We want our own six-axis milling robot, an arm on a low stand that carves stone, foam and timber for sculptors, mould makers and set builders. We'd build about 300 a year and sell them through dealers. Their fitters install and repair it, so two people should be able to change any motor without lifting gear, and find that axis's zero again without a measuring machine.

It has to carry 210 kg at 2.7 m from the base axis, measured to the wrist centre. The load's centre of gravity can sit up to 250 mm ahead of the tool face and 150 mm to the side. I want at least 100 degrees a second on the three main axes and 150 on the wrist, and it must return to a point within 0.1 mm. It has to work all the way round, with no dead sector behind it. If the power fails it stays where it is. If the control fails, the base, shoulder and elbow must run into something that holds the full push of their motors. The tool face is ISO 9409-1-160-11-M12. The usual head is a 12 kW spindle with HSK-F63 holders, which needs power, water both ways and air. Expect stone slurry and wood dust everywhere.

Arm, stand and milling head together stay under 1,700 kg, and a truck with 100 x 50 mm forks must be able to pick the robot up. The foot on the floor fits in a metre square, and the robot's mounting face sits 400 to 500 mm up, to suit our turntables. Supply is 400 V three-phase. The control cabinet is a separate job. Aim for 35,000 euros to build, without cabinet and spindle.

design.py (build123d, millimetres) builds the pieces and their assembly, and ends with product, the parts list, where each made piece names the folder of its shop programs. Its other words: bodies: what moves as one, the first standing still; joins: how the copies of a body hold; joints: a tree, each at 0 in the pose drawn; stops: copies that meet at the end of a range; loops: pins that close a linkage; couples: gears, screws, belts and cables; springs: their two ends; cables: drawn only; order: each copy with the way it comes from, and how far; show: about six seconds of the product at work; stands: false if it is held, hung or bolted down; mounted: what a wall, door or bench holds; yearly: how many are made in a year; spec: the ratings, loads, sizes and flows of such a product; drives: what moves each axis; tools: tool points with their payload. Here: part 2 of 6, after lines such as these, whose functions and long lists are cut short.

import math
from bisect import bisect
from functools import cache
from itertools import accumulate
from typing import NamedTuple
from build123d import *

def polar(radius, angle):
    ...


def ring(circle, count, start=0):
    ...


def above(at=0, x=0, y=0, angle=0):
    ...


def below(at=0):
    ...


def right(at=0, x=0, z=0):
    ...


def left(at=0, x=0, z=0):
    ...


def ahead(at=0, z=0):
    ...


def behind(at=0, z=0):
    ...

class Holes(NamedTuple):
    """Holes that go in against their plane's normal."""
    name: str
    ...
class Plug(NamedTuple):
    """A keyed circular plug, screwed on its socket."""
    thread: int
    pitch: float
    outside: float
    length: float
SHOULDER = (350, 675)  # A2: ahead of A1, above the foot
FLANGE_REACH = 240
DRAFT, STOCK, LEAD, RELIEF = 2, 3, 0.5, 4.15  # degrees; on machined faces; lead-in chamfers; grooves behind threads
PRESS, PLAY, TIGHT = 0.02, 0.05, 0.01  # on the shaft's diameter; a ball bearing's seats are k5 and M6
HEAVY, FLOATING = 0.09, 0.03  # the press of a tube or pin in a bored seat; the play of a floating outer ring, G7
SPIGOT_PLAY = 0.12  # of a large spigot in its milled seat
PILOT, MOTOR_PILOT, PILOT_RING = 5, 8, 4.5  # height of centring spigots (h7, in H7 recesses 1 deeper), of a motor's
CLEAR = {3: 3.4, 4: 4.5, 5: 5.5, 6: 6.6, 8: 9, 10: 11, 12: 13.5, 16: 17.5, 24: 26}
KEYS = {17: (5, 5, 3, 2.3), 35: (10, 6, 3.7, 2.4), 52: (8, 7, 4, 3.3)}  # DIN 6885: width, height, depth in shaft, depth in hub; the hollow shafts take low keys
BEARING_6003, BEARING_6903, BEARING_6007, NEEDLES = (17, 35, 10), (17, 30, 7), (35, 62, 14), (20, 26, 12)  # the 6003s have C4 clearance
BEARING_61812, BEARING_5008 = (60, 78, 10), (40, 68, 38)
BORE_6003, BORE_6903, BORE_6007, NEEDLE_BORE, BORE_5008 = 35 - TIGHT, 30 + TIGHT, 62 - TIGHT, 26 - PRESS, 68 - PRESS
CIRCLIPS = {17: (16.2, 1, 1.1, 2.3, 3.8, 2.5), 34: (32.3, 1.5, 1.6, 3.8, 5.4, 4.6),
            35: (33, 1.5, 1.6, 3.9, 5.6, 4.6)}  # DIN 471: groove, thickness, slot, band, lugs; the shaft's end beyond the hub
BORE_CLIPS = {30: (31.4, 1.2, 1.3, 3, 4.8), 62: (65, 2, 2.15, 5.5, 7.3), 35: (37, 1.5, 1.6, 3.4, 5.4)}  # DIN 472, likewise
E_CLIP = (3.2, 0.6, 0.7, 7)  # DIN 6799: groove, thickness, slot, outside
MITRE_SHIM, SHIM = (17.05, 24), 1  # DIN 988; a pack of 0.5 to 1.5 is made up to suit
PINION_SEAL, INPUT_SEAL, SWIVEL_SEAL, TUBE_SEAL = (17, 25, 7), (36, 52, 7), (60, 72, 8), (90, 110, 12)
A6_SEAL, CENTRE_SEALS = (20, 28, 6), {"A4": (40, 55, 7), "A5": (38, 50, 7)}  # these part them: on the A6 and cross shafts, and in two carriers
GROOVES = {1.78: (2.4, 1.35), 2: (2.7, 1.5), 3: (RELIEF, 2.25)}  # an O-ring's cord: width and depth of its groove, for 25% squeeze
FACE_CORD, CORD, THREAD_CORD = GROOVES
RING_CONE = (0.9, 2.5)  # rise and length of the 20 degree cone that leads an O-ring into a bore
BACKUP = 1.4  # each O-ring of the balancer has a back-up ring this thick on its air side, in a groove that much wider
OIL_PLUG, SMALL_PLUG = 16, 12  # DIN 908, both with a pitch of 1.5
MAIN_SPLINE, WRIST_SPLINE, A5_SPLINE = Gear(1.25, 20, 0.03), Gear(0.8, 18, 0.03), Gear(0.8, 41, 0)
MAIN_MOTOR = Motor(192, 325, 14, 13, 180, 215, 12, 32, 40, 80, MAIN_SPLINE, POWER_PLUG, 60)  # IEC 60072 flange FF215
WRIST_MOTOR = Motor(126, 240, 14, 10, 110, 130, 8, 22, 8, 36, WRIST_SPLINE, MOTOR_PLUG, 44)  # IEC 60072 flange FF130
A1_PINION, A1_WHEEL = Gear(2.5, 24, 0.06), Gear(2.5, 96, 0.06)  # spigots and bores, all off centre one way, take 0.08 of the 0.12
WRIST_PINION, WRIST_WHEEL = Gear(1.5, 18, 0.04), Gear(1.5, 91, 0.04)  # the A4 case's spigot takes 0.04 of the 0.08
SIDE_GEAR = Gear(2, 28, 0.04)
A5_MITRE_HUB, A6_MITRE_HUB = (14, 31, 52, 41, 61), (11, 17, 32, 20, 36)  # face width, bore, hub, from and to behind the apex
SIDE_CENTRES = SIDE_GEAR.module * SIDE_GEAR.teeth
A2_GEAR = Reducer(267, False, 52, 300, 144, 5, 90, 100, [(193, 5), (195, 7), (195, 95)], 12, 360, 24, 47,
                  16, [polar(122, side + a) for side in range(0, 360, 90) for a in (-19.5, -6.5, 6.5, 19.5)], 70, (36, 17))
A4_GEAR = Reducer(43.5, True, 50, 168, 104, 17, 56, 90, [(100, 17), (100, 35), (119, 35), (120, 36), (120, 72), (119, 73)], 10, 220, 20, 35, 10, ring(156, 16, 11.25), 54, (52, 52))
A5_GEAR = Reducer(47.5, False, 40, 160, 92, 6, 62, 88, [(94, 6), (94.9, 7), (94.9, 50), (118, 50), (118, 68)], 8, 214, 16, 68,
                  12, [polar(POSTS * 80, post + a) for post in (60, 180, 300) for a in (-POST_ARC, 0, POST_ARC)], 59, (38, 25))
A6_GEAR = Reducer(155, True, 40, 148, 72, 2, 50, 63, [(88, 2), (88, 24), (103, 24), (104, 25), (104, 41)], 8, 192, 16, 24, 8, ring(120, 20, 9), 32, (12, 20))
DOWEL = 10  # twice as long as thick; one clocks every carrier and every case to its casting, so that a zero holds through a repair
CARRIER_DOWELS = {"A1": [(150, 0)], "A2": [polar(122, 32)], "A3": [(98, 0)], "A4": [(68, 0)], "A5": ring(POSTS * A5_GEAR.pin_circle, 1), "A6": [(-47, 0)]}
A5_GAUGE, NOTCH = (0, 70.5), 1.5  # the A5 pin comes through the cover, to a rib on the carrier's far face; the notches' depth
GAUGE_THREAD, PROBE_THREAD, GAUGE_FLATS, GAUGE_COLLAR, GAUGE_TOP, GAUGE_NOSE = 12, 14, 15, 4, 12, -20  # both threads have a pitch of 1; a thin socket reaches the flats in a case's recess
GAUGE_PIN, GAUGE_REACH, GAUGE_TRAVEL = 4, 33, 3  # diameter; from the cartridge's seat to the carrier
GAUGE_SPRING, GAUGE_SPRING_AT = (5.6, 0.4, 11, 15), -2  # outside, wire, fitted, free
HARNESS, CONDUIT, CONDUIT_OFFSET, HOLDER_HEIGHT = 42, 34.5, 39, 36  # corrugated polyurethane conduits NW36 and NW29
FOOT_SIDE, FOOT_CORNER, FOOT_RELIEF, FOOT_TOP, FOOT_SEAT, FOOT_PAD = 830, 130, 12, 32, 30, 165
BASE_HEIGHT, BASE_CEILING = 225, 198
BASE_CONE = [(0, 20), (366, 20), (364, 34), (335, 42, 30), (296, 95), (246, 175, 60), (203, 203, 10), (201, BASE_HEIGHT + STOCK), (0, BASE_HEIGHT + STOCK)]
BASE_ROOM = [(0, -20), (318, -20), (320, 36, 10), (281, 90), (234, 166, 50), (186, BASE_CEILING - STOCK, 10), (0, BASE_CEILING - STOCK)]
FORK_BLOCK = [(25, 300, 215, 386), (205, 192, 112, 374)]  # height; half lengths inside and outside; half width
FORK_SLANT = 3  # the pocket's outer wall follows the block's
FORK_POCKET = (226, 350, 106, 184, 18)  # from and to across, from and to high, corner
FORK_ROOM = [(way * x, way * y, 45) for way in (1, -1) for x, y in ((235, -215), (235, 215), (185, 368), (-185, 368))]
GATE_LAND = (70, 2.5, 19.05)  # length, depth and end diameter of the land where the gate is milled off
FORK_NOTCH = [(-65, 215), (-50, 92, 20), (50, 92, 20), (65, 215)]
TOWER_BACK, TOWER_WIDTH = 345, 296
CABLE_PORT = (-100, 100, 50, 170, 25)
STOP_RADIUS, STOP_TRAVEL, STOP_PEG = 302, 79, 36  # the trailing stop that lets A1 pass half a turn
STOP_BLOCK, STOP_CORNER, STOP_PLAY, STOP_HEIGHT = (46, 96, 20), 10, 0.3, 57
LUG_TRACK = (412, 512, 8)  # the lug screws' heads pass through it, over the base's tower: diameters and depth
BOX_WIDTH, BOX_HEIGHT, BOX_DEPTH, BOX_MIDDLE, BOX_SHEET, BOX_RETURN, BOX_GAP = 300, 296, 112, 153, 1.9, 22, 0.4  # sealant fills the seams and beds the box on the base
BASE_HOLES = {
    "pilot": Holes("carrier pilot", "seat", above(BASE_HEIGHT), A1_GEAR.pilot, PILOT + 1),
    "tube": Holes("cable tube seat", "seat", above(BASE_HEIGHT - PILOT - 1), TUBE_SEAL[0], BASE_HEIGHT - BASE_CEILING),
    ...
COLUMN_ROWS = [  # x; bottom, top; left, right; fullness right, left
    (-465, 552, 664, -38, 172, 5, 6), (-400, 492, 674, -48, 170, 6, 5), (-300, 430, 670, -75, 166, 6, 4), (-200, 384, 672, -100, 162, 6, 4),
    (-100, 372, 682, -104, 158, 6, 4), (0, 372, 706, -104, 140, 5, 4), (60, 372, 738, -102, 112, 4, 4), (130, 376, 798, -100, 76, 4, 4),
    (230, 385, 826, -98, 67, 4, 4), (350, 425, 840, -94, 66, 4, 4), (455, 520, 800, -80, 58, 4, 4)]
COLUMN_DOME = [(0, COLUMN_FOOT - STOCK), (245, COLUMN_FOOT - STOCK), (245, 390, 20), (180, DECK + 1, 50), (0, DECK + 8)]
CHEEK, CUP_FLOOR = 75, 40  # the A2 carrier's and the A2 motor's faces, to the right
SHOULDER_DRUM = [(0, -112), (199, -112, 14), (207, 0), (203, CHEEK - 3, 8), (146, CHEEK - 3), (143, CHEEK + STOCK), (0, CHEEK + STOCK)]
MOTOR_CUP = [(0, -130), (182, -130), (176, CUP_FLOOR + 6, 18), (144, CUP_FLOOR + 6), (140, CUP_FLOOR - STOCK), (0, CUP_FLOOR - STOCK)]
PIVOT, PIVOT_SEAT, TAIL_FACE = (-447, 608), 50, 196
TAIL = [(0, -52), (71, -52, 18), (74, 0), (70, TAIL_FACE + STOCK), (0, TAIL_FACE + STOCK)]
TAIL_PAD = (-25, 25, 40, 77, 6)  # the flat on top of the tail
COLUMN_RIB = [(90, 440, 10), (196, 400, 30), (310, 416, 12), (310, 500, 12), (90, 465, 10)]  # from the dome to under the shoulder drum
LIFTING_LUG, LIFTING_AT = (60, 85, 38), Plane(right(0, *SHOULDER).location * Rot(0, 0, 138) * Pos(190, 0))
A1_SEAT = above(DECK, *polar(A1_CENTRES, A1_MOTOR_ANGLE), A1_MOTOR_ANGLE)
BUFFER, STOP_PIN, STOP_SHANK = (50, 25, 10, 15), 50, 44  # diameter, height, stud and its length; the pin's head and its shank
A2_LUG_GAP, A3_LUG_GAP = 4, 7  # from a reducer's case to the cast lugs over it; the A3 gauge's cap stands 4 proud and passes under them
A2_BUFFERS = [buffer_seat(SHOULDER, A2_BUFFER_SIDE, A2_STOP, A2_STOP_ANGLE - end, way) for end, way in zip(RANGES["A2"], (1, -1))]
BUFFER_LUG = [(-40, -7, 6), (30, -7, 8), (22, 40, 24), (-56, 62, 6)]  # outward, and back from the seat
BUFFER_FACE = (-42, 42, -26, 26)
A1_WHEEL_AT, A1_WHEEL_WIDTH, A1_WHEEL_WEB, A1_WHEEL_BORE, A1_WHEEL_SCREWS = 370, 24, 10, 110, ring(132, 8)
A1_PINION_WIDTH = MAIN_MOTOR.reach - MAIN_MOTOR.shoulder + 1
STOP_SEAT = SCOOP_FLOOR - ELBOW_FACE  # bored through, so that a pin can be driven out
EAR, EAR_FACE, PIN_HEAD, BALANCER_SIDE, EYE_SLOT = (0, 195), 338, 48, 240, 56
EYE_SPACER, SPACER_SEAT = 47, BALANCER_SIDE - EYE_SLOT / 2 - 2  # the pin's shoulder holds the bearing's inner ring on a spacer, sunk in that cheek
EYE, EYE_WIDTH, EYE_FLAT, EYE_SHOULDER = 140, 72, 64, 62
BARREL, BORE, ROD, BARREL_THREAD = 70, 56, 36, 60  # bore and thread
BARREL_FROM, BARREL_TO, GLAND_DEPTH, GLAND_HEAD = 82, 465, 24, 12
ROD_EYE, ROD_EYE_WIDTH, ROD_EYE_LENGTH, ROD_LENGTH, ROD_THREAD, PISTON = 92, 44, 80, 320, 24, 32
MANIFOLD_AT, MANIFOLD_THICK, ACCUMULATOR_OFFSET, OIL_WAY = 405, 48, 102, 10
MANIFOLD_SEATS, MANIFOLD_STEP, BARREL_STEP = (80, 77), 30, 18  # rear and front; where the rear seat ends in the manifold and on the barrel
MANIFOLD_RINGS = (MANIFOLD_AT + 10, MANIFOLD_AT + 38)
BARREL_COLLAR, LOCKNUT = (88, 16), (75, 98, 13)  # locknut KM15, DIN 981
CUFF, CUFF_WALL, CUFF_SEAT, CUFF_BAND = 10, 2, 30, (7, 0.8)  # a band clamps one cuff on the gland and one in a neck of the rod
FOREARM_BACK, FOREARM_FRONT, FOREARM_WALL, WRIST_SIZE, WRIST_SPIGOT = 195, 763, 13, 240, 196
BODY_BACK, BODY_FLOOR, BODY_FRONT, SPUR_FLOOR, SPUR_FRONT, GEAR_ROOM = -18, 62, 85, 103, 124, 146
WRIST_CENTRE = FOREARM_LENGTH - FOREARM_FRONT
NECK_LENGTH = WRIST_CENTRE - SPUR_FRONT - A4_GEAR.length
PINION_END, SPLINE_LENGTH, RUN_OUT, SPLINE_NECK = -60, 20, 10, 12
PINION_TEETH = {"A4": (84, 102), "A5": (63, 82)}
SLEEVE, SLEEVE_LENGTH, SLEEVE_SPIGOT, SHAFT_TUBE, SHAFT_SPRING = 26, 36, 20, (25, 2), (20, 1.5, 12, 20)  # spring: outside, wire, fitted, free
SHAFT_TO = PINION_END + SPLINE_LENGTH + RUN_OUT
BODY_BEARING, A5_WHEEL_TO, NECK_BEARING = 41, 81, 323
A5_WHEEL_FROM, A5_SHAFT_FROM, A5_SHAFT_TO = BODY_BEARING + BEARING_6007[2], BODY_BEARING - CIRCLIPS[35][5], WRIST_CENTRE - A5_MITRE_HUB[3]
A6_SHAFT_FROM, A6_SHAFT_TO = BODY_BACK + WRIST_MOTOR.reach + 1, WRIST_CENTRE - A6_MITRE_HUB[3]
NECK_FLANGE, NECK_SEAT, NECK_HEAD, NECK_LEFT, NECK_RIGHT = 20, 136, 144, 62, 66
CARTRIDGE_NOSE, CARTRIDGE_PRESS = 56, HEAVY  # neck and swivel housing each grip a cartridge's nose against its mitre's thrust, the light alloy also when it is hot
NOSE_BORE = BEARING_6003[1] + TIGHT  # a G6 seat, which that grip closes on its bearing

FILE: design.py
CARTRIDGE_TRACK, CARTRIDGE_JOURNAL = SWIVEL_SEAL[0] - 0.15, BEARING_61812[0] + TIGHT
NECK_CAP, NECK_CAP_AT = (62, 8), 55  # shuts the bore through which the mitre gears are fitted on their shafts
A5_BUFFER, A5_BUFFERS = (30, 10, 8, 8), [Plane((-93, 0, 44 * way), (1, 0, 0), (0, 0, way)) for way in (1, -1)]  # the swivel housing meets them at 126 degrees
NECK_PLUGS = [Plane((-178, 0, 50 * way), (1, 0, 0), (0, 0, way)) for way in (1, -1)]  # filler and drain, sunk out of the swivel housing's way
NECK_SUMP = below(-65)  # a second drain, under the mitre gears
NECK_MARK = [(0, -1.5), (3, 1.5), (-3, 1.5)]  # the groove across the flange's rim by which A4 is brought near its zero
NECK_HOLES = {
    "pilot": Holes("A4 carrier pilot", "seat", behind(NECK_LENGTH), A4_GEAR.pilot, PILOT + 1),
    "screws": Holes("A4 carrier screws", "drill", behind(NECK_LENGTH), CLEAR[10], NECK_FLANGE, A4_GEAR.carrier_spots),
    "dowel": Holes("A4 carrier dowel", "ream", behind(NECK_LENGTH), DOWEL, DOWEL, CARRIER_DOWELS["A4"]),
    "bearing": Holes("A5 shaft bearing", "pocket", behind(WRIST_CENTRE - NECK_BEARING + 8), BEARING_6007[1] + FLOATING, BEARING_6007[2] + 9),
    "gears": Holes("A5 carrier pilot", "seat", left(NECK_LEFT), A5_GEAR.pilot, 106),
    "cartridge": Holes("cartridge seat", "seat", right(NECK_RIGHT), CARTRIDGE_NOSE, 30),
    **{f"buffer seat {k}": Holes("buffer seat", "pocket", on.offset(6), A5_BUFFER[0] + 4, 6) for k, on in enumerate(A5_BUFFERS)},
    **{f"buffer {k}": Holes("buffer stud", "tap", on, A5_BUFFER[2], 9) for k, on in enumerate(A5_BUFFERS)},
    **{f"flat {k}": Holes("oil plug seat", "pocket", on.offset(8), 19, 8) for k, on in enumerate([*NECK_PLUGS, NECK_SUMP])},
    **{f"plug {k}": Holes("oil plug", "tap", on, SMALL_PLUG, 16, pitch=1.5) for k, on in enumerate(NECK_PLUGS)},
    "sump": Holes("oil plug", "tap", NECK_SUMP, SMALL_PLUG, 22, pitch=1.5),
    "cap": Holes("cap seat", "seat", ahead(NECK_HEAD / 2 + 1), NECK_CAP[0], NECK_HEAD / 2 + 1 - NECK_CAP_AT),
    "window": Holes("fitting bore", "pocket", ahead(NECK_CAP_AT), NECK_CAP[0] - 6, 23),
    "A5 dowel": Holes("A5 carrier dowel", "ream", left(NECK_LEFT), DOWEL, DOWEL, CARRIER_DOWELS["A5"]),
    "carrier": Holes("A5 carrier screws", "tap", left(NECK_LEFT), A5_GEAR.carrier_screw, 20, A5_GEAR.carrier_spots)}
FORK_GAP = 4
LEFT_CHEEK, RIGHT_CHEEK, SIDE_FLOOR, SWIVEL_SEAM, SWIVEL_FRONT = NECK_LEFT + 50, 120, 96, 160, 171
A6_RECESS = A6_GEAR.length - A6_GEAR.face + PILOT + 1  # the A6 case is sunk in the rim, which gives its screws 18 of thread
ROUND_CHEEK, OVAL, COVER_OVAL, COVER_EDGE = (120, 70, 88), (89, 102, 61), (88, 100, 60), 3  # radius on A5, distance ahead, radius there
SWIVEL_CONE = [(0, 79), (20, 79), (58, 112), (104, 146, 6), (104, SWIVEL_SEAM - 2), (103, SWIVEL_SEAM), (104, SWIVEL_SEAM + 2),
               (104, SWIVEL_FRONT + STOCK), (0, SWIVEL_FRONT + STOCK)]
SWIVEL_WEB = {10: [(82, 10), (113, 48), (148, 58)], 44: [(79, 14), (112, 55), (148, 66)],  # spreads the A5 torque from the cone into the left cheek
              58: [(78, 17), (110, 62), (148, 70)], 67: [(75, 24), (104, 74), (148, 74)]}  # to the left: half the outline there
SWIVEL_ROOM = [(0, 113), (25, 113), (27, 122), (56, 150), (56, SWIVEL_FRONT - A6_RECESS + STOCK), (A6_GEAR.spigot / 2 - STOCK, SWIVEL_FRONT - A6_RECESS + STOCK, 3),
               (A6_GEAR.spigot / 2 - STOCK, SWIVEL_FRONT + 22), (0, SWIVEL_FRONT + 22)]
COVER_NOTCHES = [(x, way * y, way * angle) for way in (1, -1) for x, y, angle in ((-68, 38, 150), (2, 76, 90), (68, 58, 75), (126, 44, 60))]  # each opens from its screw to the rim
COVER_SCREWS, COVER_NOTCH = [notch[:2] for notch in COVER_NOTCHES], (22, 5)  # width and depth
COVER_RING = (47, 2 * SIDE_CENTRES, 39.5)  # the line of the side cover's O-ring
SIDE_COVER, A5_COVER, A5_COVER_ROOM, A5_DOME = 12, 8, 20, 34
CARTRIDGE_FROM, CARTRIDGE_COLLAR, CARTRIDGE_TO, SIDE_GEAR_AT, SIDE_GEAR_WIDTH = A6_MITRE_HUB[4] + SHIM, 94, 98, 101, 14
CROSS_SEAL_AT, END_FLOAT = 79, 0.1  # a cross shaft's shoulders lie this much further apart than its cartridge's
SUPPORT_FLOOR = CARTRIDGE_COLLAR - BEARING_61812[2] - 1  # the support bearing's outer ring floats in its seat: the A5 reducer locates the fork
SIDE_PLUGS = [Plane((35, -105, 78 * way), (1, 0, 0), (0, 0, way)) for way in (1, -1)]  # filler and drain of the side gears
WHEELS = {"A4": (52, 70, 16, 24), "A5": (35, 46, 17, A5_WHEEL_TO - A5_WHEEL_FROM), "side": (17, 27, SIDE_GEAR_WIDTH, 17)}  # bore, hub, tooth width, length
SWIVEL_HOLES = {
    "reducer": Holes("A5 reducer seat", "seat", left(LEFT_CHEEK), 190, LEFT_CHEEK - NECK_LEFT - FORK_GAP + 1),
    "A5 case": Holes("A5 case screws", "tap", left(LEFT_CHEEK), 8, 22, A5_GEAR.spots),
    "A5 dowel": Holes("A5 case dowel", "ream", left(LEFT_CHEEK), DOWEL, DOWEL, [A5_GEAR.dowel], pointed=True),
    "mouth": Holes("collar room", "pocket", right(RIGHT_CHEEK), 86, RIGHT_CHEEK - SIDE_FLOOR),
    "seal": Holes("seal seat", "seat", right(SUPPORT_FLOOR), SWIVEL_SEAL[1], 14),
    "bearing": Holes("support bearing", "seat", right(SIDE_FLOOR), BEARING_61812[1], SIDE_FLOOR - SUPPORT_FLOOR),
    "collar": Holes("cartridge collar", "pocket", right(SIDE_FLOOR, 2 * SIDE_CENTRES), 68, SIDE_FLOOR - CARTRIDGE_COLLAR),
    "cartridge": Holes("cartridge pilot", "seat", right(CARTRIDGE_COLLAR, 2 * SIDE_CENTRES), BEARING_61812[0], CARTRIDGE_COLLAR - NECK_RIGHT + 1),
    "nose": Holes("cartridge seat", "seat", right(NECK_RIGHT - 1, 2 * SIDE_CENTRES), CARTRIDGE_NOSE, 53),
    **{f"flat {k}": Holes("oil plug seat", "pocket", on.offset(9), 24, 9) for k, on in enumerate(SIDE_PLUGS)},
    **{f"way {k}": Holes("oil way", "drill", on, 12, 44) for k, on in enumerate(SIDE_PLUGS)},
    **{f"plug {k}": Holes("oil plug", "tap", on, OIL_PLUG, 15, pitch=1.5) for k, on in enumerate(SIDE_PLUGS)},
    "idler": Holes("idler pin", "ream", right(SIDE_FLOOR, SIDE_CENTRES), 12, 18),
    "cover": Holes("cover screws", "tap", right(RIGHT_CHEEK), 6, 15, COVER_SCREWS),
    "spigot": Holes("A6 case spigot", "seat", ahead(SWIVEL_FRONT), A6_GEAR.spigot, A6_RECESS),
    "mitre": Holes("mitre room", "pocket", ahead(SWIVEL_FRONT), 58, A6_RECESS + 44),
    "A6 dowel": Holes("A6 case dowel", "ream", ahead(SWIVEL_FRONT), DOWEL, DOWEL, ring(A6_GEAR.circle, 1, 180)),
    "A6 case": Holes("A6 case screws", "tap", ahead(SWIVEL_FRONT), 8, 20, A6_GEAR.spots)}
A5_COVER_HOLES = [Holes("case screws", "drill", above(A5_COVER), CLEAR[8], A5_COVER, A5_GEAR.spots),
                  Holes("oil plugs", "tap", above(A5_DOME), OIL_PLUG, A5_DOME - A5_COVER_ROOM, ring(140, 2), pitch=1.5),
                  Holes("gauge cartridge", "tap", above(A5_DOME, *A5_GAUGE), GAUGE_THREAD, A5_DOME - A5_COVER_ROOM, pitch=1),
                  Holes("dowel", "ream", above(A5_COVER), DOWEL, A5_COVER, ring(A5_GEAR.circle, 1, 180))]
FLANGE_THICK, FLANGE_SIZE = FLANGE_REACH - SWIVEL_FRONT - A6_GEAR.face, 200
TOOL_SPOTS, TOOL_PILOT, TOOL_RECESS = ring(160, 12), 100, 8  # ISO 9409-1-160-11-M12: with a 12 H7 dowel hole, a 100 H7 bore and a 200 h8 rim
FLANGE_HOLES = [Holes("carrier screws", "drill", above(FLANGE_THICK), CLEAR[8], FLANGE_THICK, A6_GEAR.carrier_spots),
                Holes("screw heads", "pocket", above(FLANGE_THICK), 14.5, 10, A6_GEAR.carrier_spots),
                Holes("tool screws", "tap", above(FLANGE_THICK), 12, 18, TOOL_SPOTS[1:]),
                Holes("tool dowel", "ream", above(FLANGE_THICK), 12, 12, TOOL_SPOTS[:1]),
                Holes("carrier dowel", "ream", below(), DOWEL, DOWEL, [(-x, y) for x, y in CARRIER_DOWELS["A6"]])]

# ---------------------------------------------------------------- spindle and bracket
BRACKET, BRACKET_CORNER = (260, 210, 32), 12
SPINDLE_SIDE, SPINDLE_BODY, SPINDLE_FOOT, SPINDLE_NOSE, SPINDLE_TAIL = 142, 300, 16, 205, 228
SPINDLE_AXIS = SPINDLE_SIDE / 2 + 4
SPINDLE_SCREWS = [(x, y) for x in (-111, -37, 37, 111) for y in (-88, 88)]
HOLDER_LENGTH, CUTTER = 76, (20, 150, 45)  # HSK-F63 holder; cutter: diameter, length, held length
# An arm on the bracket's end clamps the conduit just behind the spindle's plug, and takes the retractor's pull and the loop's twist.
ARM_SEAT, ARM_THICK, ARM_REACH, ARM_SCREWS = behind(BRACKET[0] / 2, BRACKET[2] / 2), 12.7, 70, ring(84, 2)
ARM_PLAN = [(55, 14, 6), (55, -16, 10), (18, -ARM_REACH + 14, 10), (18, -ARM_REACH - 17, 10)]
ARM_HOLES = [Holes("arm screws", "drill", above(ARM_THICK), CLEAR[10], ARM_THICK, ARM_SCREWS), Holes("conduit holder", "tap", above(ARM_THICK, 0, -ARM_REACH, 90), 10, ARM_THICK)]
BRACKET_HOLES = [Holes("flange screws", "drill", above(BRACKET[2]), CLEAR[12], BRACKET[2], TOOL_SPOTS[1::2]),
                 Holes("screw heads", "pocket", above(BRACKET[2]), 20, 13, TOOL_SPOTS[1::2]),
                 Holes("spindle screws", "tap", above(BRACKET[2]), 10, 22, SPINDLE_SCREWS),
                 Holes("dowel", "ream", below(), 12, 14, TOOL_SPOTS[:1]),
                 Holes("arm screws", "tap", ARM_SEAT, 10, 25, ARM_SCREWS)]
SPINDLE_SOCKET = behind(70, -BRACKET[0] / 2 - ARM_THICK - HOLDER_HEIGHT)  # power, signals, water and air, on the side of the tail that faces the wrist
SPINDLE_PLUG = Plug(48, 1.5, 54, 70)

# ---------------------------------------------------------------- half sections of turned pieces, (radius, height)


def bush(bore, outside, z0, z1):
    return [(bore / 2, z0), (outside / 2, z0), (outside / 2, z1), (bore / 2, z1)]


def stepped(start, *steps, lead=LEAD):
    """A line of diameters from a height on, each (diameter, up to), chamfered at both ends; a negative lead suits a bore."""
    points = []
    for d, end in steps:
        points += [(d / 2, start), (d / 2, end)]
        start = end
    (r0, z0), (r1, z1) = points[0], points[-1]
    return [(r0 - lead, z0), (r0, z0 + abs(lead)), *points[1:-1], (r1, z1 - abs(lead)), (r1 - lead, z1)] if lead else points


def solid(start, *steps, lead=LEAD):
    return [(0, start), *stepped(start, *steps, lead=lead), (0, steps[-1][1])]


def hollow(start, outside, inside, lead=LEAD):
    return stepped(start, *outside, lead=lead) + stepped(start, *inside, lead=-LEAD)[::-1]


def coned(section, d, z, rise, length):
    """A half section whose corner at that diameter and height is eased by a cone, over which a seal slides."""
    k = section.index((d / 2, z))
    cone = [(d / 2 - rise, z), (d / 2, z + length)]
    return section[:k] + cone[::1 if section[k - 1][1] == z else -1] + section[k + 1:]


def eased(section, d, z, way):
    """A half section whose bore has an O-ring's cone in place of the chamfer at that height; the bore runs on that way."""
    rise, length = RING_CONE
    cone = {(d / 2 + LEAD, z): (d / 2 + rise, z), (d / 2, z + way * LEAD): (d / 2, z + way * length)}
    return [cone.get(corner, corner) for corner in section]


def clip_groove(d, hub, way):
    """The diameter and both heights of the groove beside a hub's face."""
    return CIRCLIPS[d][0], *sorted((hub, hub + way * CIRCLIPS[d][2]))


def clipped(d, seat, hub):
    """The last steps of a shaft: a hub's seat, the circlip's groove and the end."""
    groove, _, far = clip_groove(d, hub, 1)
    return (seat, hub), (groove, far), (seat, hub + CIRCLIPS[d][5])


def socket_bore(gear):
    return round(2 * gear.root + 0.4 * gear.module, 1)


SEAT_17, SEAT_35, TRACK_17 = 17 + TIGHT, 35 + TIGHT, 16.9  # a seal's track passes freely through the bearing
KEY_LENGTHS = {17: 14, 35: 18, 52: 20}
STOP_PIN_LENGTH, STOP_PIN_SIZE = 56, STOP_SHANK + 3 * PRESS
STOP_PIN_SECTION = solid(-STOP_SEAT, (STOP_PIN_SIZE, 0), (STOP_PIN, STOP_PIN_LENGTH), lead=1.5)
GAUGE_CLIP = GAUGE_SPRING_AT + GAUGE_SPRING[2]
GAUGE_BORES = [(GAUGE_PIN, GAUGE_SPRING_AT), (6, GAUGE_CLIP - GAUGE_TRAVEL), (8, GAUGE_TOP)]
GAUGE_SECTION = stepped(GAUGE_NOSE, (9, -8), (GAUGE_THREAD, -2), (GAUGE_THREAD - 1.5, 0), (20, GAUGE_COLLAR), (PROBE_THREAD - 1.5, GAUGE_COLLAR + 2),
                        (PROBE_THREAD, GAUGE_TOP)) + stepped(GAUGE_NOSE, *GAUGE_BORES, lead=0)[::-1]
GAUGE_GROOVES = [(E_CLIP[0], GAUGE_NOSE - E_CLIP[1], GAUGE_NOSE - E_CLIP[1] + E_CLIP[2]), (E_CLIP[0], GAUGE_CLIP + E_CLIP[1] - E_CLIP[2], GAUGE_CLIP + E_CLIP[1])]
GAUGE_STEM, GAUGE_TIP = GAUGE_PIN - PLAY, 1 - GAUGE_REACH
GAUGE_PIN_SECTION = coned(solid(GAUGE_TIP, *(step for groove in GAUGE_GROOVES for step in ((GAUGE_STEM, groove[1]), groove[::2])), (GAUGE_STEM, GAUGE_TOP - 0.5), lead=0),
                          GAUGE_STEM, GAUGE_TIP, 1.7, 1.7)
A1_WHEEL_SECTION = hollow(0, [(2 * A1_WHEEL.tip, A1_WHEEL_WIDTH)], [(A1_WHEEL_BORE, A1_WHEEL_WEB), (206, A1_WHEEL_WIDTH)], 0)
A1_WHEEL_HOLES = Holes("wheel screws", "drill", above(A1_WHEEL_WEB), CLEAR[8], A1_WHEEL_WEB, A1_WHEEL_SCREWS)
A1_INPUT_HOLES = Holes("wheel screws", "tap", above(A1_WHEEL_AT - BASE_HEIGHT), 8, 14, A1_WHEEL_SCREWS)
A1_PINION_SECTION = hollow(0, [(2 * A1_PINION.tip, A1_WHEEL_WIDTH + 2), (44, A1_PINION_WIDTH)], [(socket_bore(MAIN_SPLINE), A1_PINION_WIDTH)], 0)
ROTOR_THREAD = Holes("end screw", "tap", above(MAIN_MOTOR.reach), 8, 22)
PINION_SECTIONS = {axis: coned(solid(PINION_END, (2 * WRIST_SPLINE.tip, PINION_END + SPLINE_LENGTH), (SPLINE_NECK, SHAFT_TO), (TRACK_17, BODY_FLOOR - BEARING_6003[2] - 1),
                                     (SEAT_17, BODY_FLOOR), (22, z0), (2 * WRIST_PINION.tip, z1), (22, SPUR_FLOOR), (SEAT_17, SPUR_FLOOR + BEARING_6003[2])),
                               TRACK_17, SHAFT_TO, TRACK_17 / 2 - WRIST_SPLINE.tip, 1.5) for axis, (z0, z1) in PINION_TEETH.items()}
WHEEL_BORES = {name: bore - PRESS * (2 if name == "A5" else 1) for name, (bore, *_) in WHEELS.items()}
WHEEL_SECTIONS = {name: hollow(0, [(2 * (SIDE_GEAR if name == "side" else WRIST_WHEEL).tip, width), (hub, length)], [(WHEEL_BORES[name], length)], 0)
                  for name, (_, hub, width, length) in WHEELS.items()}
IDLER_SHOULDER, IDLER_HUB = (31, 2), (44, 17)  # diameter and length; the idler holds its bearing between that shoulder and a circlip
IDLER_SEAT = IDLER_SHOULDER[1] + BEARING_6003[2]
IDLER_GROOVE = (BORE_CLIPS[35][0], IDLER_SEAT, IDLER_SEAT + BORE_CLIPS[35][2])
IDLER_SECTION = hollow(0, [(2 * SIDE_GEAR.tip, SIDE_GEAR_WIDTH), IDLER_HUB], [IDLER_SHOULDER, (BORE_6003, IDLER_SEAT), IDLER_GROOVE[::2], (BORE_6003, IDLER_HUB[1])], 0)
IDLER_CLIP = SIDE_GEAR_AT + 2 + BEARING_6003[2]
IDLER_PIN_SECTION = solid(SIDE_FLOOR - 16, (12 + 2 * PRESS, SIDE_FLOOR), (22, SIDE_GEAR_AT + 2), *clipped(17, SEAT_17, IDLER_CLIP))
CARTRIDGE_SEATS = [(CARTRIDGE_NOSE + CARTRIDGE_PRESS, NECK_RIGHT), (CARTRIDGE_TRACK, SUPPORT_FLOOR), (CARTRIDGE_JOURNAL, CARTRIDGE_COLLAR)]
CROSS_SHOULDERS = (CARTRIDGE_FROM + BEARING_6003[2], CARTRIDGE_TO - BEARING_6003[2])
CARTRIDGE_BORES = [(NOSE_BORE, CROSS_SHOULDERS[0]), (31, CROSS_SEAL_AT - 3), (25, CROSS_SEAL_AT), (A6_SEAL[1], CROSS_SHOULDERS[1] - END_FLOAT), (BEARING_6003[1], CARTRIDGE_TO)]
CARTRIDGE_SECTION = coned(hollow(CARTRIDGE_FROM, [*CARTRIDGE_SEATS, (65, CARTRIDGE_TO)], CARTRIDGE_BORES), CARTRIDGE_TRACK, NECK_RIGHT, 0.7, 2.5)
CROSS_FROM, CROSS_TO = A6_MITRE_HUB[3] - SHIM, SIDE_GEAR_AT + SIDE_GEAR_WIDTH
CROSS_SHAFT_SECTION = coned(solid(CROSS_FROM - CIRCLIPS[17][5], (SEAT_17, CROSS_FROM - CIRCLIPS[17][2]), (CIRCLIPS[17][0], CROSS_FROM), (SEAT_17, CROSS_SHOULDERS[0]),
                                  (A6_SEAL[0], CROSS_SHOULDERS[1]), *clipped(17, SEAT_17, CROSS_TO)), A6_SEAL[0], CROSS_SHOULDERS[1], 0.5, -1.5)
CROSS_KEYS = (A6_MITRE_HUB[3] + 8, CARTRIDGE_TO + 8)
A5_TUBE, A6_BAR, CROSS_BAR = (41.275, 22.225), 20.637, 22.225  # stock sizes; the A5 tube and the A6 bar are left as drawn between the seats

A5_SPLINE_FROM, A5_SHAFT_END = WRIST_CENTRE - A5_MITRE_HUB[4], A5_SHAFT_TO + CIRCLIPS[34][5]
# The A6 shaft runs on needles next to its mitre gear. A ball bearing at its far end takes the thrust, and a seal before that keeps the A4 oil back.
# That bearing slides into a G6 seat, between a shoulder and a circlip: the 6007 and the wheel, pressed on outside, close the thin wall round it.
NEEDLES_AT, THRUST_AT, A6_SEAL_TO = A5_SHAFT_TO - NEEDLES[2] - 0.5, 47.5, 61
THRUST_GROOVE, THRUST_TO = (BORE_CLIPS[30][0], THRUST_AT - BORE_CLIPS[30][2], THRUST_AT), THRUST_AT + BEARING_6903[2]
A5_TRACK, A5_TRACK_FROM = CENTRE_SEALS["A4"][0], SPUR_FRONT + A4_GEAR.length - 14
A5_SHAFT_SECTION = hollow(A5_SHAFT_FROM, [(SEAT_35, BODY_BEARING - CIRCLIPS[35][2]), (CIRCLIPS[35][0], BODY_BEARING), (SEAT_35, A5_WHEEL_TO), (A5_TUBE[0], A5_TRACK_FROM),
                                          (A5_TRACK, NECK_BEARING), (SEAT_35, A5_SPLINE_FROM - RUN_OUT), (2 * A5_SPLINE.root - 0.3, A5_SPLINE_FROM),
                                          *clipped(34, 2 * A5_SPLINE.tip, A5_SHAFT_TO)],
                          [(BORE_6903, THRUST_GROOVE[1]), THRUST_GROOVE[::2], (BORE_6903, THRUST_TO), (A6_SEAL[1], A6_SEAL_TO), (A5_TUBE[1], NEEDLES_AT), (NEEDLE_BORE, A5_SHAFT_END)])
A5_SHAFT_SECTION = coned(A5_SHAFT_SECTION, A5_TRACK, NECK_BEARING, 0.9, -3)
A5_KEYS = (A5_WHEEL_TO - KEY_LENGTHS[35] / 2 - 0.5,)
A6_SPLINE = 16
A6_SHAFT_SECTION = solid(A6_SHAFT_FROM, (2 * WRIST_SPLINE.tip, A6_SHAFT_FROM + A6_SPLINE), (SPLINE_NECK, A6_SHAFT_FROM + A6_SPLINE + RUN_OUT), (SEAT_17, THRUST_TO),
                         (A6_SEAL[0], A6_SEAL_TO + 4), (A6_BAR, NEEDLES_AT - 4), (NEEDLES[0], A5_SHAFT_TO), *clipped(17, SEAT_17, A6_SHAFT_TO))
A6_SHAFT_SECTION = coned(coned(A6_SHAFT_SECTION, NEEDLES[0], A5_SHAFT_TO, 0.3, -1), A6_SEAL[0], THRUST_TO, 0.5, 1.2)
A6_KEYS = (A6_SHAFT_TO - 8.5,)
# The play of the mitre gears is set at assembly: on the long shafts by spacers, ground to length; on the cross shafts by moving shims
# from one side of the gear to the other; on the A6 reducer by the shims behind it.
A5_SPACER_SECTION = hollow(NECK_BEARING + BEARING_6007[2], [(41, WRIST_CENTRE - A5_MITRE_HUB[4])], [(35.1, WRIST_CENTRE - A5_MITRE_HUB[4])])
A6_SPACER_SECTION = hollow(A5_SHAFT_TO, [(21, WRIST_CENTRE - A6_MITRE_HUB[4])], [(17.1, WRIST_CENTRE - A6_MITRE_HUB[4])])
COUPLING_FROM = BODY_BACK + WRIST_MOTOR.shoulder
COUPLING_LENGTH = A6_SHAFT_FROM + A6_SPLINE + RUN_OUT - COUPLING_FROM - 0.2
COUPLING_SECTION = hollow(0, [(SLEEVE, COUPLING_LENGTH)], [(socket_bore(WRIST_SPLINE), COUPLING_LENGTH)])
SLEEVE_SECTION = hollow(0, [(SLEEVE, SLEEVE_LENGTH), (SHAFT_TUBE[0] - 2 * SHAFT_TUBE[1] - 0.2, SLEEVE_LENGTH + SLEEVE_SPIGOT)],
                        [(socket_bore(WRIST_SPLINE), SLEEVE_LENGTH + SLEEVE_SPIGOT)])
BODY_GROOVE = (BORE_CLIPS[62][0], A5_WHEEL_FROM, A5_WHEEL_FROM + BORE_CLIPS[62][2])
BODY_SECTION = eased(hollow(BODY_BACK, [(WRIST_SPIGOT - SPIGOT_PLAY, 0), (WRIST_SIZE, BODY_FRONT)],
                            [(WRIST_MOTOR.pilot, BODY_BACK + MOTOR_PILOT + 1), (56, BODY_BEARING), (BORE_6007, A5_WHEEL_FROM), BODY_GROOVE[::2], (BORE_6007, BODY_FLOOR),
                             (GEAR_ROOM, BODY_FRONT)], 1), WRIST_MOTOR.pilot, BODY_BACK, 1)
SPUR_SECTION = hollow(BODY_FRONT, [(WRIST_SIZE, SPUR_FRONT)], [(GEAR_ROOM, SPUR_FLOOR), (76, SPUR_FRONT - PILOT - 1), (A4_GEAR.spigot, SPUR_FRONT)], 1)
A5_COVER_SECTION = [(0, A5_COVER_ROOM), (A5_GEAR.spigot / 2, A5_COVER_ROOM), (A5_GEAR.spigot / 2, LEAD), (A5_GEAR.spigot / 2 + LEAD, 0), (117.5, 0), (118, 0.5), (118, A5_COVER - 1),
                    (117, A5_COVER), (98, A5_COVER), (98, A5_DOME, 8), (0, A5_DOME)]
SIDE_COVER_HOLES = Holes("cover screws", "drill", above(SIDE_COVER), CLEAR[6], SIDE_COVER, COVER_SCREWS)
FLANGE_SECTION = [(0, PILOT + 1), (A6_GEAR.pilot / 2, PILOT + 1), (A6_GEAR.pilot / 2, LEAD), (A6_GEAR.pilot / 2 + LEAD, 0),
                  *stepped(0, (FLANGE_SIZE, 8), (FLANGE_SIZE - 4, 11), (FLANGE_SIZE, 17), (FLANGE_SIZE - 4, 20), (FLANGE_SIZE, FLANGE_THICK), lead=1),
                  (TOOL_PILOT / 2 + LEAD, FLANGE_THICK), (TOOL_PILOT / 2, FLANGE_THICK - LEAD), (TOOL_PILOT / 2, FLANGE_THICK - TOOL_RECESS), (0, FLANGE_THICK - TOOL_RECESS)]

RACE = BEARING_5008[2] / 2
EYE_SECTION = hollow(-EYE_WIDTH / 2, [(EYE, EYE_WIDTH / 2)], [(EYE_SHOULDER, -RACE), (BORE_5008, EYE_WIDTH / 2)], 4)
EYE_THREAD = Holes("cylinder foot", "tap", ahead(EYE_FLAT), 24, 34, pitch=2)
ROD_EYE_HOLES = [Holes("shoulder", "pocket", above(ROD_EYE_WIDTH / 2), EYE_SHOULDER, ROD_EYE_WIDTH),
                 Holes("bearing seat", "seat", above(ROD_EYE_WIDTH / 2), BORE_5008, ROD_EYE_WIDTH / 2 + RACE),
                 Holes("piston rod", "tap", ahead(ROD_EYE_LENGTH), ROD_THREAD, 31, pitch=2)]
CYLINDER_FOOT_SECTION = solid(EYE_FLAT - 27, (EYE_THREAD.d, EYE_FLAT - RELIEF), (21, EYE_FLAT), (BARREL + 4, BARREL_FROM), (BORE, BARREL_FROM + RELIEF),
                              (BARREL_THREAD, BARREL_FROM + GLAND_DEPTH), lead=1.5)
FOOT_SPANNER_HOLES = [Holes("hook spanner", "blind", side(BARREL / 2 + 2, (EYE_FLAT + BARREL_FROM) / 2), 6, 7) for side in (ahead, behind)]
BARREL_GROOVES = [(d - 2 * GROOVES[CORD][1], z - GROOVES[CORD][0] / 2 - rear, z + GROOVES[CORD][0] / 2 + front)
                  for d, z, (rear, front) in zip(MANIFOLD_SEATS, MANIFOLD_RINGS, ((BACKUP, 0), (0, BACKUP)))]
ROD_NECK, RING_LAND, RING_MOUTH = 21, 3, 9.5  # O-rings lie behind a land on the gland and on the rod, and seal in plain mouths; the barrel's is this deep
ROD_LAND, PISTON_MOUTH_DEPTH = 1.5, 12  # a second land carries the rod's back-up ring, and the thread runs out behind it, in the piston's mouth
BARREL_MOUTH, PISTON_MOUTH = (d + 2 * GROOVES[THREAD_CORD][1] for d in (BORE, ROD_NECK))
GLAND_GROOVE, ROD_GROOVE = ((d, shoulder - RING_LAND - BACKUP - RELIEF, shoulder - RING_LAND) for d, shoulder in ((BORE, BARREL_TO), (ROD_NECK, 0)))
BALANCER_RINGS = {"Collar": (BARREL_GROOVES[0][0], CORD), "Manifold": (BARREL_GROOVES[1][0], CORD), "Gland": (BORE, THREAD_CORD), "Rod": (ROD_NECK, THREAD_CORD)}
MANIFOLD_TO, BORE_FROM, BORE_TO = MANIFOLD_AT + MANIFOLD_THICK, BARREL_FROM + GLAND_DEPTH + 6, BARREL_TO - GLAND_DEPTH - 6
BARREL_SEATS = [step for d, groove, end in zip(MANIFOLD_SEATS, BARREL_GROOVES, (MANIFOLD_AT + BARREL_STEP, MANIFOLD_TO - RELIEF))
                for step in ((d - PLAY, groove[1]), groove[::2], (d - PLAY, end))]
BARREL_SECTION = coned(hollow(BARREL_FROM, [(BARREL, MANIFOLD_AT - BARREL_COLLAR[1]), (BARREL_COLLAR[0], MANIFOLD_AT), *BARREL_SEATS, (LOCKNUT[0] - 3, MANIFOLD_TO), (LOCKNUT[0], BARREL_TO)],
                              [(BARREL_THREAD, BARREL_FROM + GLAND_DEPTH), (BARREL_THREAD + 0.5, BORE_FROM), (BORE, BORE_TO), (BARREL_THREAD + 0.5, BARREL_TO - GLAND_DEPTH),
                               (BARREL_THREAD, BARREL_TO - RING_MOUTH), (BARREL_MOUTH, BARREL_TO)], 1),
                       BORE, BORE_FROM, -1, 4)  # the piston goes in at the foot, where its seal meets no hole
BARREL_SECTION = eased(BARREL_SECTION, BARREL_MOUTH, BARREL_TO, -1)
BREATHER = Holes("breather", "tap", right(BARREL / 2, 0, BORE_FROM - 3), 5, 5)
BARREL_PORTS = [*(Holes("oil port", "drill", side(MANIFOLD_SEATS[1] / 2, 0, MANIFOLD_AT + MANIFOLD_THICK / 2), OIL_WAY, 13) for side in (left, right)), BREATHER]
GLAND_FROM, GLAND_TO, ROD_SEAL, WIPER, PISTON_SEAL = BARREL_TO - GLAND_DEPTH, BARREL_TO + GLAND_HEAD, (ROD, 46, 7), (ROD, 45, 7), (46, BORE, 7)
SEAL_GROOVE = (6, 13.5)  # from and to, behind the face that the oil presses on
GLAND_SECTION = hollow(GLAND_FROM, [(BARREL_THREAD, GLAND_GROOVE[1]), GLAND_GROOVE[::2], (BARREL_MOUTH - 2 * PLAY, BARREL_TO), (BARREL, GLAND_TO)],
                       [(ROD, GLAND_FROM + SEAL_GROOVE[0]), (ROD_SEAL[1], GLAND_FROM + SEAL_GROOVE[1]), (ROD, GLAND_TO - WIPER[2]), (WIPER[1], GLAND_TO)], 1.5)
GLAND_SPANNER_HOLES = Holes("pin spanner", "blind", above(GLAND_TO), 6, 6, ring(57, 2))
GUIDE_BAND, PISTON_LAND = (BORE - 3, -28, -18), BORE - 0.5  # the band's groove: diameter, from and to
PISTON_SECTION = hollow(-PISTON, [(PISTON_LAND, GUIDE_BAND[1]), GUIDE_BAND[::2], (PISTON_LAND, -SEAL_GROOVE[1]), (PISTON_SEAL[0], -SEAL_GROOVE[0]), (PISTON_LAND, 0)],
                        [(ROD_THREAD, -PISTON_MOUTH_DEPTH), (PISTON_MOUTH, 0)])
PISTON_SECTION = eased(PISTON_SECTION, PISTON_MOUTH, 0, -1)
PISTON_SPANNER_HOLES = Holes("pin spanner", "blind", below(-PISTON), 6, 6, ring(40, 2))
ROD_SECTION = coned(solid(-PISTON, (ROD_THREAD, ROD_GROOVE[1] - ROD_LAND), (PISTON_MOUTH - 2 * PLAY, ROD_GROOVE[1]), ROD_GROOVE[::2],
                          (PISTON_MOUTH - 2 * PLAY, 0), (ROD - PLAY, ROD_LENGTH - CUFF), (CUFF_SEAT, ROD_LENGTH),
                          (ROD_NECK, ROD_LENGTH + RELIEF), (ROD_THREAD, ROD_LENGTH + 28), lead=1.5), ROD - PLAY, ROD_LENGTH - CUFF, 1.5, -5)
PIVOT_PIN_SECTION = solid(TAIL_FACE - 80, (PIVOT_SEAT + 4 * PRESS, TAIL_FACE), (56, BALANCER_SIDE - RACE), (BEARING_5008[0] + PRESS, BALANCER_SIDE + RACE), lead=1)
PIVOT_SCREWS, PIVOT_CAP = Holes("cap screws", "tap", above(BALANCER_SIDE + RACE), 8, 17, ring(20, 2, 90)), 54
LINK_PIN_SECTION = solid(BALANCER_SIDE - 49, (BEARING_5008[0] + PRESS, BALANCER_SIDE + RACE), (PIN_HEAD - PLAY, EAR_FACE), lead=1)
EYE_SPACER_SECTION = hollow(SPACER_SEAT, [(EYE_SPACER, BALANCER_SIDE - RACE)], [(BEARING_5008[0] + 0.5, BALANCER_SIDE - RACE)])
KEEPER_PLAN, PULLER_THREAD = (96, 52), Holes("puller thread", "tap", above(EAR_FACE), 12, 24)


# ---------------------------------------------------------------- features

def outline(points):
    """A sketch through corners (x, y), or (x, y, radius) where the corner is rounded."""
    with BuildSketch() as sketch:
        Polygon(*[p[:2] for p in points], align=None)
        for x, y, *radius in points:
            if radius:
                fillet(sketch.vertices().sort_by_distance((x, y, 0))[0], radius[0])
    return sketch.sketch


def turn(profile, on=Plane.XY, mode=Mode.ADD):
    """Revolves a half section of (radius, height) about the plane's normal."""
    return revolve(Plane(on.origin, on.x_dir, -on.y_dir) * outline(profile), Axis(on.origin, on.z_dir), mode=mode)


def pad(sketch, z0, z1, on=Plane.XY, mode=Mode.ADD, taper=0):
    """Extrudes a sketch from one height over the plane to another."""
    return extrude(on.offset(z0) * sketch, z1 - z0, taper=taper, mode=mode)


def rods(d, z0, z1, on=Plane.XY, spots=((0, 0),), mode=Mode.ADD):
    with BuildSketch() as circles:
        with Locations(*spots):
            Circle(d / 2)
    return pad(circles.sketch, z0, z1, on, mode)


def oblong(x0, x1, y0, y1, radius=0):
    return outline([(x, y, radius) if radius else (x, y) for x, y in ((x0, y0), (x1, y0), (x1, y1), (x0, y1))])


def egg(r0, distance, r1):
    """Two circles on the x axis and the lines that touch both."""
    angle = math.degrees(math.acos((r0 - r1) / distance))
    (x0, y0), (x1, y1) = polar(r0, angle), polar(r1, angle)
    with BuildSketch() as sketch:
        with BuildLine():
            ThreePointArc((x0, y0), (-r0, 0), (x0, -y0))
            Line((x0, -y0), (distance + x1, -y1))
            ThreePointArc((distance + x1, -y1), (distance + r1, 0), (distance + x1, y1))
            Line((distance + x1, y1), (x0, y0))
        make_face()
    return sketch.sketch


def blend(builder, radius):
    """Fills the crease that the last feature has left."""
    fillet(builder.edges(Select.NEW), radius)


def hexagon(flats):
    return outline(ring(flats / math.cos(math.pi / 6), 6))


def cut(*holes):
    """Sinks each set of holes from its plane; seats and reamed holes get a lead-in."""
    tools = []
    for h in holes:
        r, chamfer = h.d / 2, LEAD * (h.kind in ("seat", "ream"))
        lead, length = RING_CONE if h.sealed else (chamfer, chamfer)
        mouth = [(r, -length), (r + lead, 0)] if lead else []
        tool = turn([(0, -h.depth - 0.3 * h.d * (h.kind == "blind" or h.pointed)), (r, -h.depth), *mouth, (r + lead, h.above), (0, h.above)], mode=Mode.PRIVATE).solid()
        tools += [h.on.location * Pos(x, y) * tool for x, y in h.spots]
    add(tools, mode=Mode.SUBTRACT)


def ring_groove(bore, cord, on):
    """Sinks the groove for an O-ring of that bore into a face."""
    width, depth = GROOVES[cord]
    turn(bush(bore + cord - width, bore + cord + width, -depth, 0), on, Mode.SUBTRACT)


def keyway(bore, z0, z1, on=Plane.XY):
    """A hub's keyway to DIN 6885, on +x."""
    width, _, _, hub = KEYS[bore]
    pad(oblong(0, bore / 2 + hub, -width / 2, width / 2), z0, z1, on, Mode.SUBTRACT)


def key_shape(d, middle, length, mode):
    """A round-ended key as it lies in its shaft, on +x."""
    width, high, sunk, _ = KEYS[d]
    with BuildSketch() as slot:
        SlotOverall(length, width, rotation=90)
    return pad(slot.sketch, d / 2 - sunk, d / 2 - sunk + high, Plane((0, 0, middle), (0, 1, 0), (1, 0, 0)), mode)


def rim(x, y0, y1, z0, z1, upper, lower, slope):
    """A section across X, widest at z = 0, whose halves lean in by the draft. Fullness 2 is an ellipse, 6 nearly square."""
    y, half, edges, spans = (y0 + y1) / 2, (y1 - y0) / 2, [], 16
    for high, power in ((z1, upper), (z0, lower)):
        lean = slope * abs(high)
        turns = [k * math.pi / 400 for k in range(401)]
        rise = [abs(math.sin(t)) ** (2 / power) if 0 < k < 400 else 0 for k, t in enumerate(turns)]
        fine = [Vector(x, y + (half - lean * r) * math.copysign(abs(math.cos(t)) ** (2 / power), math.cos(t)), high * r) for t, r in zip(turns, rise)]
        run = [0, *accumulate((b - a).length for a, b in zip(fine, fine[1:]))]
        spots = [(bisect(run, s := run[-1] * k / spans) - 1, s) for k in range(1, spans)]
        points = [fine[0], *(fine[i] + (fine[i + 1] - fine[i]) * ((s - run[i]) / (run[i + 1] - run[i])) for i, s in spots), fine[-1]]
        ways = [Vector(0, -lean, way * high).normalized() * (run[-1] / spans) for way in (1, -1)]
        edges.append(Edge.make_spline(points, ways, parameters=list(range(spans + 1)), scale=False))
    return Wire(edges)


def even(rows, count=18):
    """Rows at even steps, on curves that pass through the given ones and never overshoot them."""
    steps = [b[0] - a[0] for a, b in zip(rows, rows[1:])]
    rates = [[(v - u) / h for u, v in zip(a, b)] for a, b, h in zip(rows, rows[1:], steps)]
    slopes = [rates[0], *([2 * p * q / (p + q) if p * q > 0 else 0 for p, q in zip(a, b)] for a, b in zip(rates, rates[1:])), rates[-1]]
    for i in range(count):
        s, k = i * sum(steps) / (count - 1), 0
        while k < len(steps) - 1 and s > steps[k]:
            s, k = s - steps[k], k + 1
        t, h = s / steps[k], steps[k]
        yield [(1 + 2 * t) * (1 - t) ** 2 * a + t * (1 - t) ** 2 * h * p + t * t * (3 - 2 * t) * b + t * t * (t - 1) * h * q
               for a, b, p, q in zip(rows[k], rows[k + 1], slopes[k], slopes[k + 1])]


def sculpt(rows, on=Plane.XY, wall=0, draft=DRAFT):
    """A smooth solid along the plane's X through rows (x, y0, y1, z0, z1, fullness above, below); with a wall, the room inside it."""
    rows = [(x, y0 + wall, y1 - wall, z0 + wall, z1 - wall, *full) for x, y0, y1, z0, z1, *full in rows]
    return Solid.make_loft([on * rim(*row, math.tan(math.radians(draft))) for row in even(rows)])


# ---------------------------------------------------------------- castings: the skin as cast, the room that its core leaves, the machined piece

def buffer_lugs(seats, cheek, case, gap, web=None):
    """Lugs that reach from the cheek out over a reducer's case."""
    with BuildPart() as lugs:
        for seat in seats:
            spots = [(seat.origin + seat.x_dir * out - seat.z_dir * back, radius) for out, back, radius in BUFFER_LUG]
            plan = outline([(p.X, p.Z, radius) for p, radius in spots])
            pad(plan, 0, BUFFER_FACE[3] - seat.origin.Y, right(), taper=1)
            pad(plan, 0, -30, right(), taper=8)
        if web:
            pad(outline(web), 0, 20 - seats[0].origin.Y, right(), taper=1)
        turn([(0, -6), (case.rim[-1][0] + gap, -6, 6), (case.rim[-1][0] + gap + 2, 100), (0, 100)], cheek, Mode.SUBTRACT)
    return lugs.part


def buffer_faces(seats):
    for seat in seats:
        pad(oblong(*BUFFER_FACE), 0, 12, seat, Mode.SUBTRACT)


@cache
def base_skin():
    half = FOOT_SIDE / 2
    with BuildPart() as skin:
        for height, inner, outer, width in FORK_BLOCK:
            with BuildSketch(above(height)):
                add(outline([(way * x, way * y, 30) for way in (1, -1) for x, y in ((inner, -120), (inner, 120), (outer, width), (-outer, width))]))
        loft()
        fillet(skin.edges().group_by(Axis.Z)[-1], 14)
        for side in (right(), left().rotated((0, 180, 0))):
            pad(outline(FORK_NOTCH), 150, half, side, Mode.SUBTRACT)
        turn(BASE_CONE)
        pad(oblong(-TOWER_BACK - 20, -150, -TOWER_WIDTH / 2, TOWER_WIDTH / 2, 12), FOOT_TOP - 5, BASE_HEIGHT + STOCK, taper=1)
        pad(oblong(-half, half, -half, half, FOOT_CORNER), FOOT_RELIEF, FOOT_TOP, taper=5)
        for angle in range(0, 360, 90):
            plan = outline([(FOOT_PAD, half, 10), (FOOT_PAD, 300, 20), (300, FOOT_PAD, 20), (half, FOOT_PAD, 10), (half, half, FOOT_CORNER)])
            pad(plan, FOOT_RELIEF, -STOCK, above(angle=angle), taper=5)
        pad(oblong(-BOX_WIDTH / 2 - 6, BOX_WIDTH / 2 + 6, 0, 300), 0, 100, behind(TOWER_BACK), Mode.SUBTRACT)
    return skin.part


def fork_pockets(wall=0):
    y0, y1, z0, z1, corner = FORK_POCKET
    rim = [(y0 - wall, z0 - wall), (y1 + wall + FORK_SLANT, z0 - wall), (y1 + wall - FORK_SLANT, z1 + wall), (y0 - wall, z1 + wall)]
    with BuildPart() as pockets:
        for side in (ahead(), behind()):
            pad(outline([(y, z, corner + wall) for y, z in rim]), -300, 300, side)
    return pockets.solids()


@cache
def base_room():
    with BuildPart() as room:
        turn(BASE_ROOM)
        pad(outline(FORK_ROOM), -20, 78, taper=5)
        pad(oblong(-TOWER_BACK + 24, -100, -130, 130, 20), 34, BASE_CEILING - 10)
        add(fork_pockets(14), mode=Mode.SUBTRACT)
        for side in (right(), left().rotated((0, 180, 0))):
            pad(oblong(-66, 66, 79, 120), 240, 380, side, Mode.SUBTRACT)
        pad(oblong(*CABLE_PORT), -60, 30, behind(TOWER_BACK))
    return room.part


def stop_slot():
    width, length, _ = STOP_BLOCK
    return oblong(-width / 2, width / 2, -length / 2 - STOP_TRAVEL, length / 2 + STOP_TRAVEL, STOP_CORNER)


def make_base():
    with BuildPart() as base:
        add(base_skin())
        add(base_room(), mode=Mode.SUBTRACT)
        add(fork_pockets(), mode=Mode.SUBTRACT)
        for face in (below(), above(BASE_HEIGHT)):
            rods(2 * FOOT_SIDE, 0, 10, face, mode=Mode.SUBTRACT)
        turn(bush(*LUG_TRACK[:2], -LUG_TRACK[2], 0), above(BASE_HEIGHT), Mode.SUBTRACT)
        pad(stop_slot(), 0, -STOP_BLOCK[2], above(BASE_HEIGHT, -STOP_RADIUS), Mode.SUBTRACT)
        length, depth, ends = GATE_LAND
        with BuildSketch(above(0, (FOOT_SIDE + ends) / 2 - depth)):
            SlotCenterToCenter(length, ends, rotation=90)
        extrude(amount=FOOT_TOP + 1, mode=Mode.SUBTRACT)
        cut(*BASE_HOLES.values())
    return base.part


def motor_bay(margin):
    half = MAIN_MOTOR.side / 2 + margin
    return oblong(-half, half, -half, half, 26 + margin)


def column_lugs():
    return buffer_lugs(A2_BUFFERS, right(CHEEK, *SHOULDER), A2_GEAR, A2_LUG_GAP)


@cache
def column_skin():
    with BuildPart() as skin:
        add(sculpt(COLUMN_ROWS, right()))
        turn(COLUMN_DOME)
        blend(skin, 15)
        pad(motor_bay(4), STOCK, -60, A1_SEAT)
        turn(SHOULDER_DRUM, right(0, *SHOULDER))
        turn(TAIL, right(0, *PIVOT))
        blend(skin, 10)
        for tail, lug in ((TAIL_FACE - 6, 20), (-30, -12)):
            pad(oblong(*TAIL_PAD), 0, tail, right(0, *PIVOT), taper=1)
            pad(egg(*LIFTING_LUG), 0, lug, LIFTING_AT, taper=5)
        rib = pad(outline(COLUMN_RIB), 0, CHEEK - 5, right(), Mode.PRIVATE, DRAFT)
        add(rib.solid().fillet(6, rib.edges().group_by(Axis.Y)[0]))
        add(column_lugs())
        turn(MOTOR_CUP, right(0, *SHOULDER), Mode.SUBTRACT)
    return skin.part
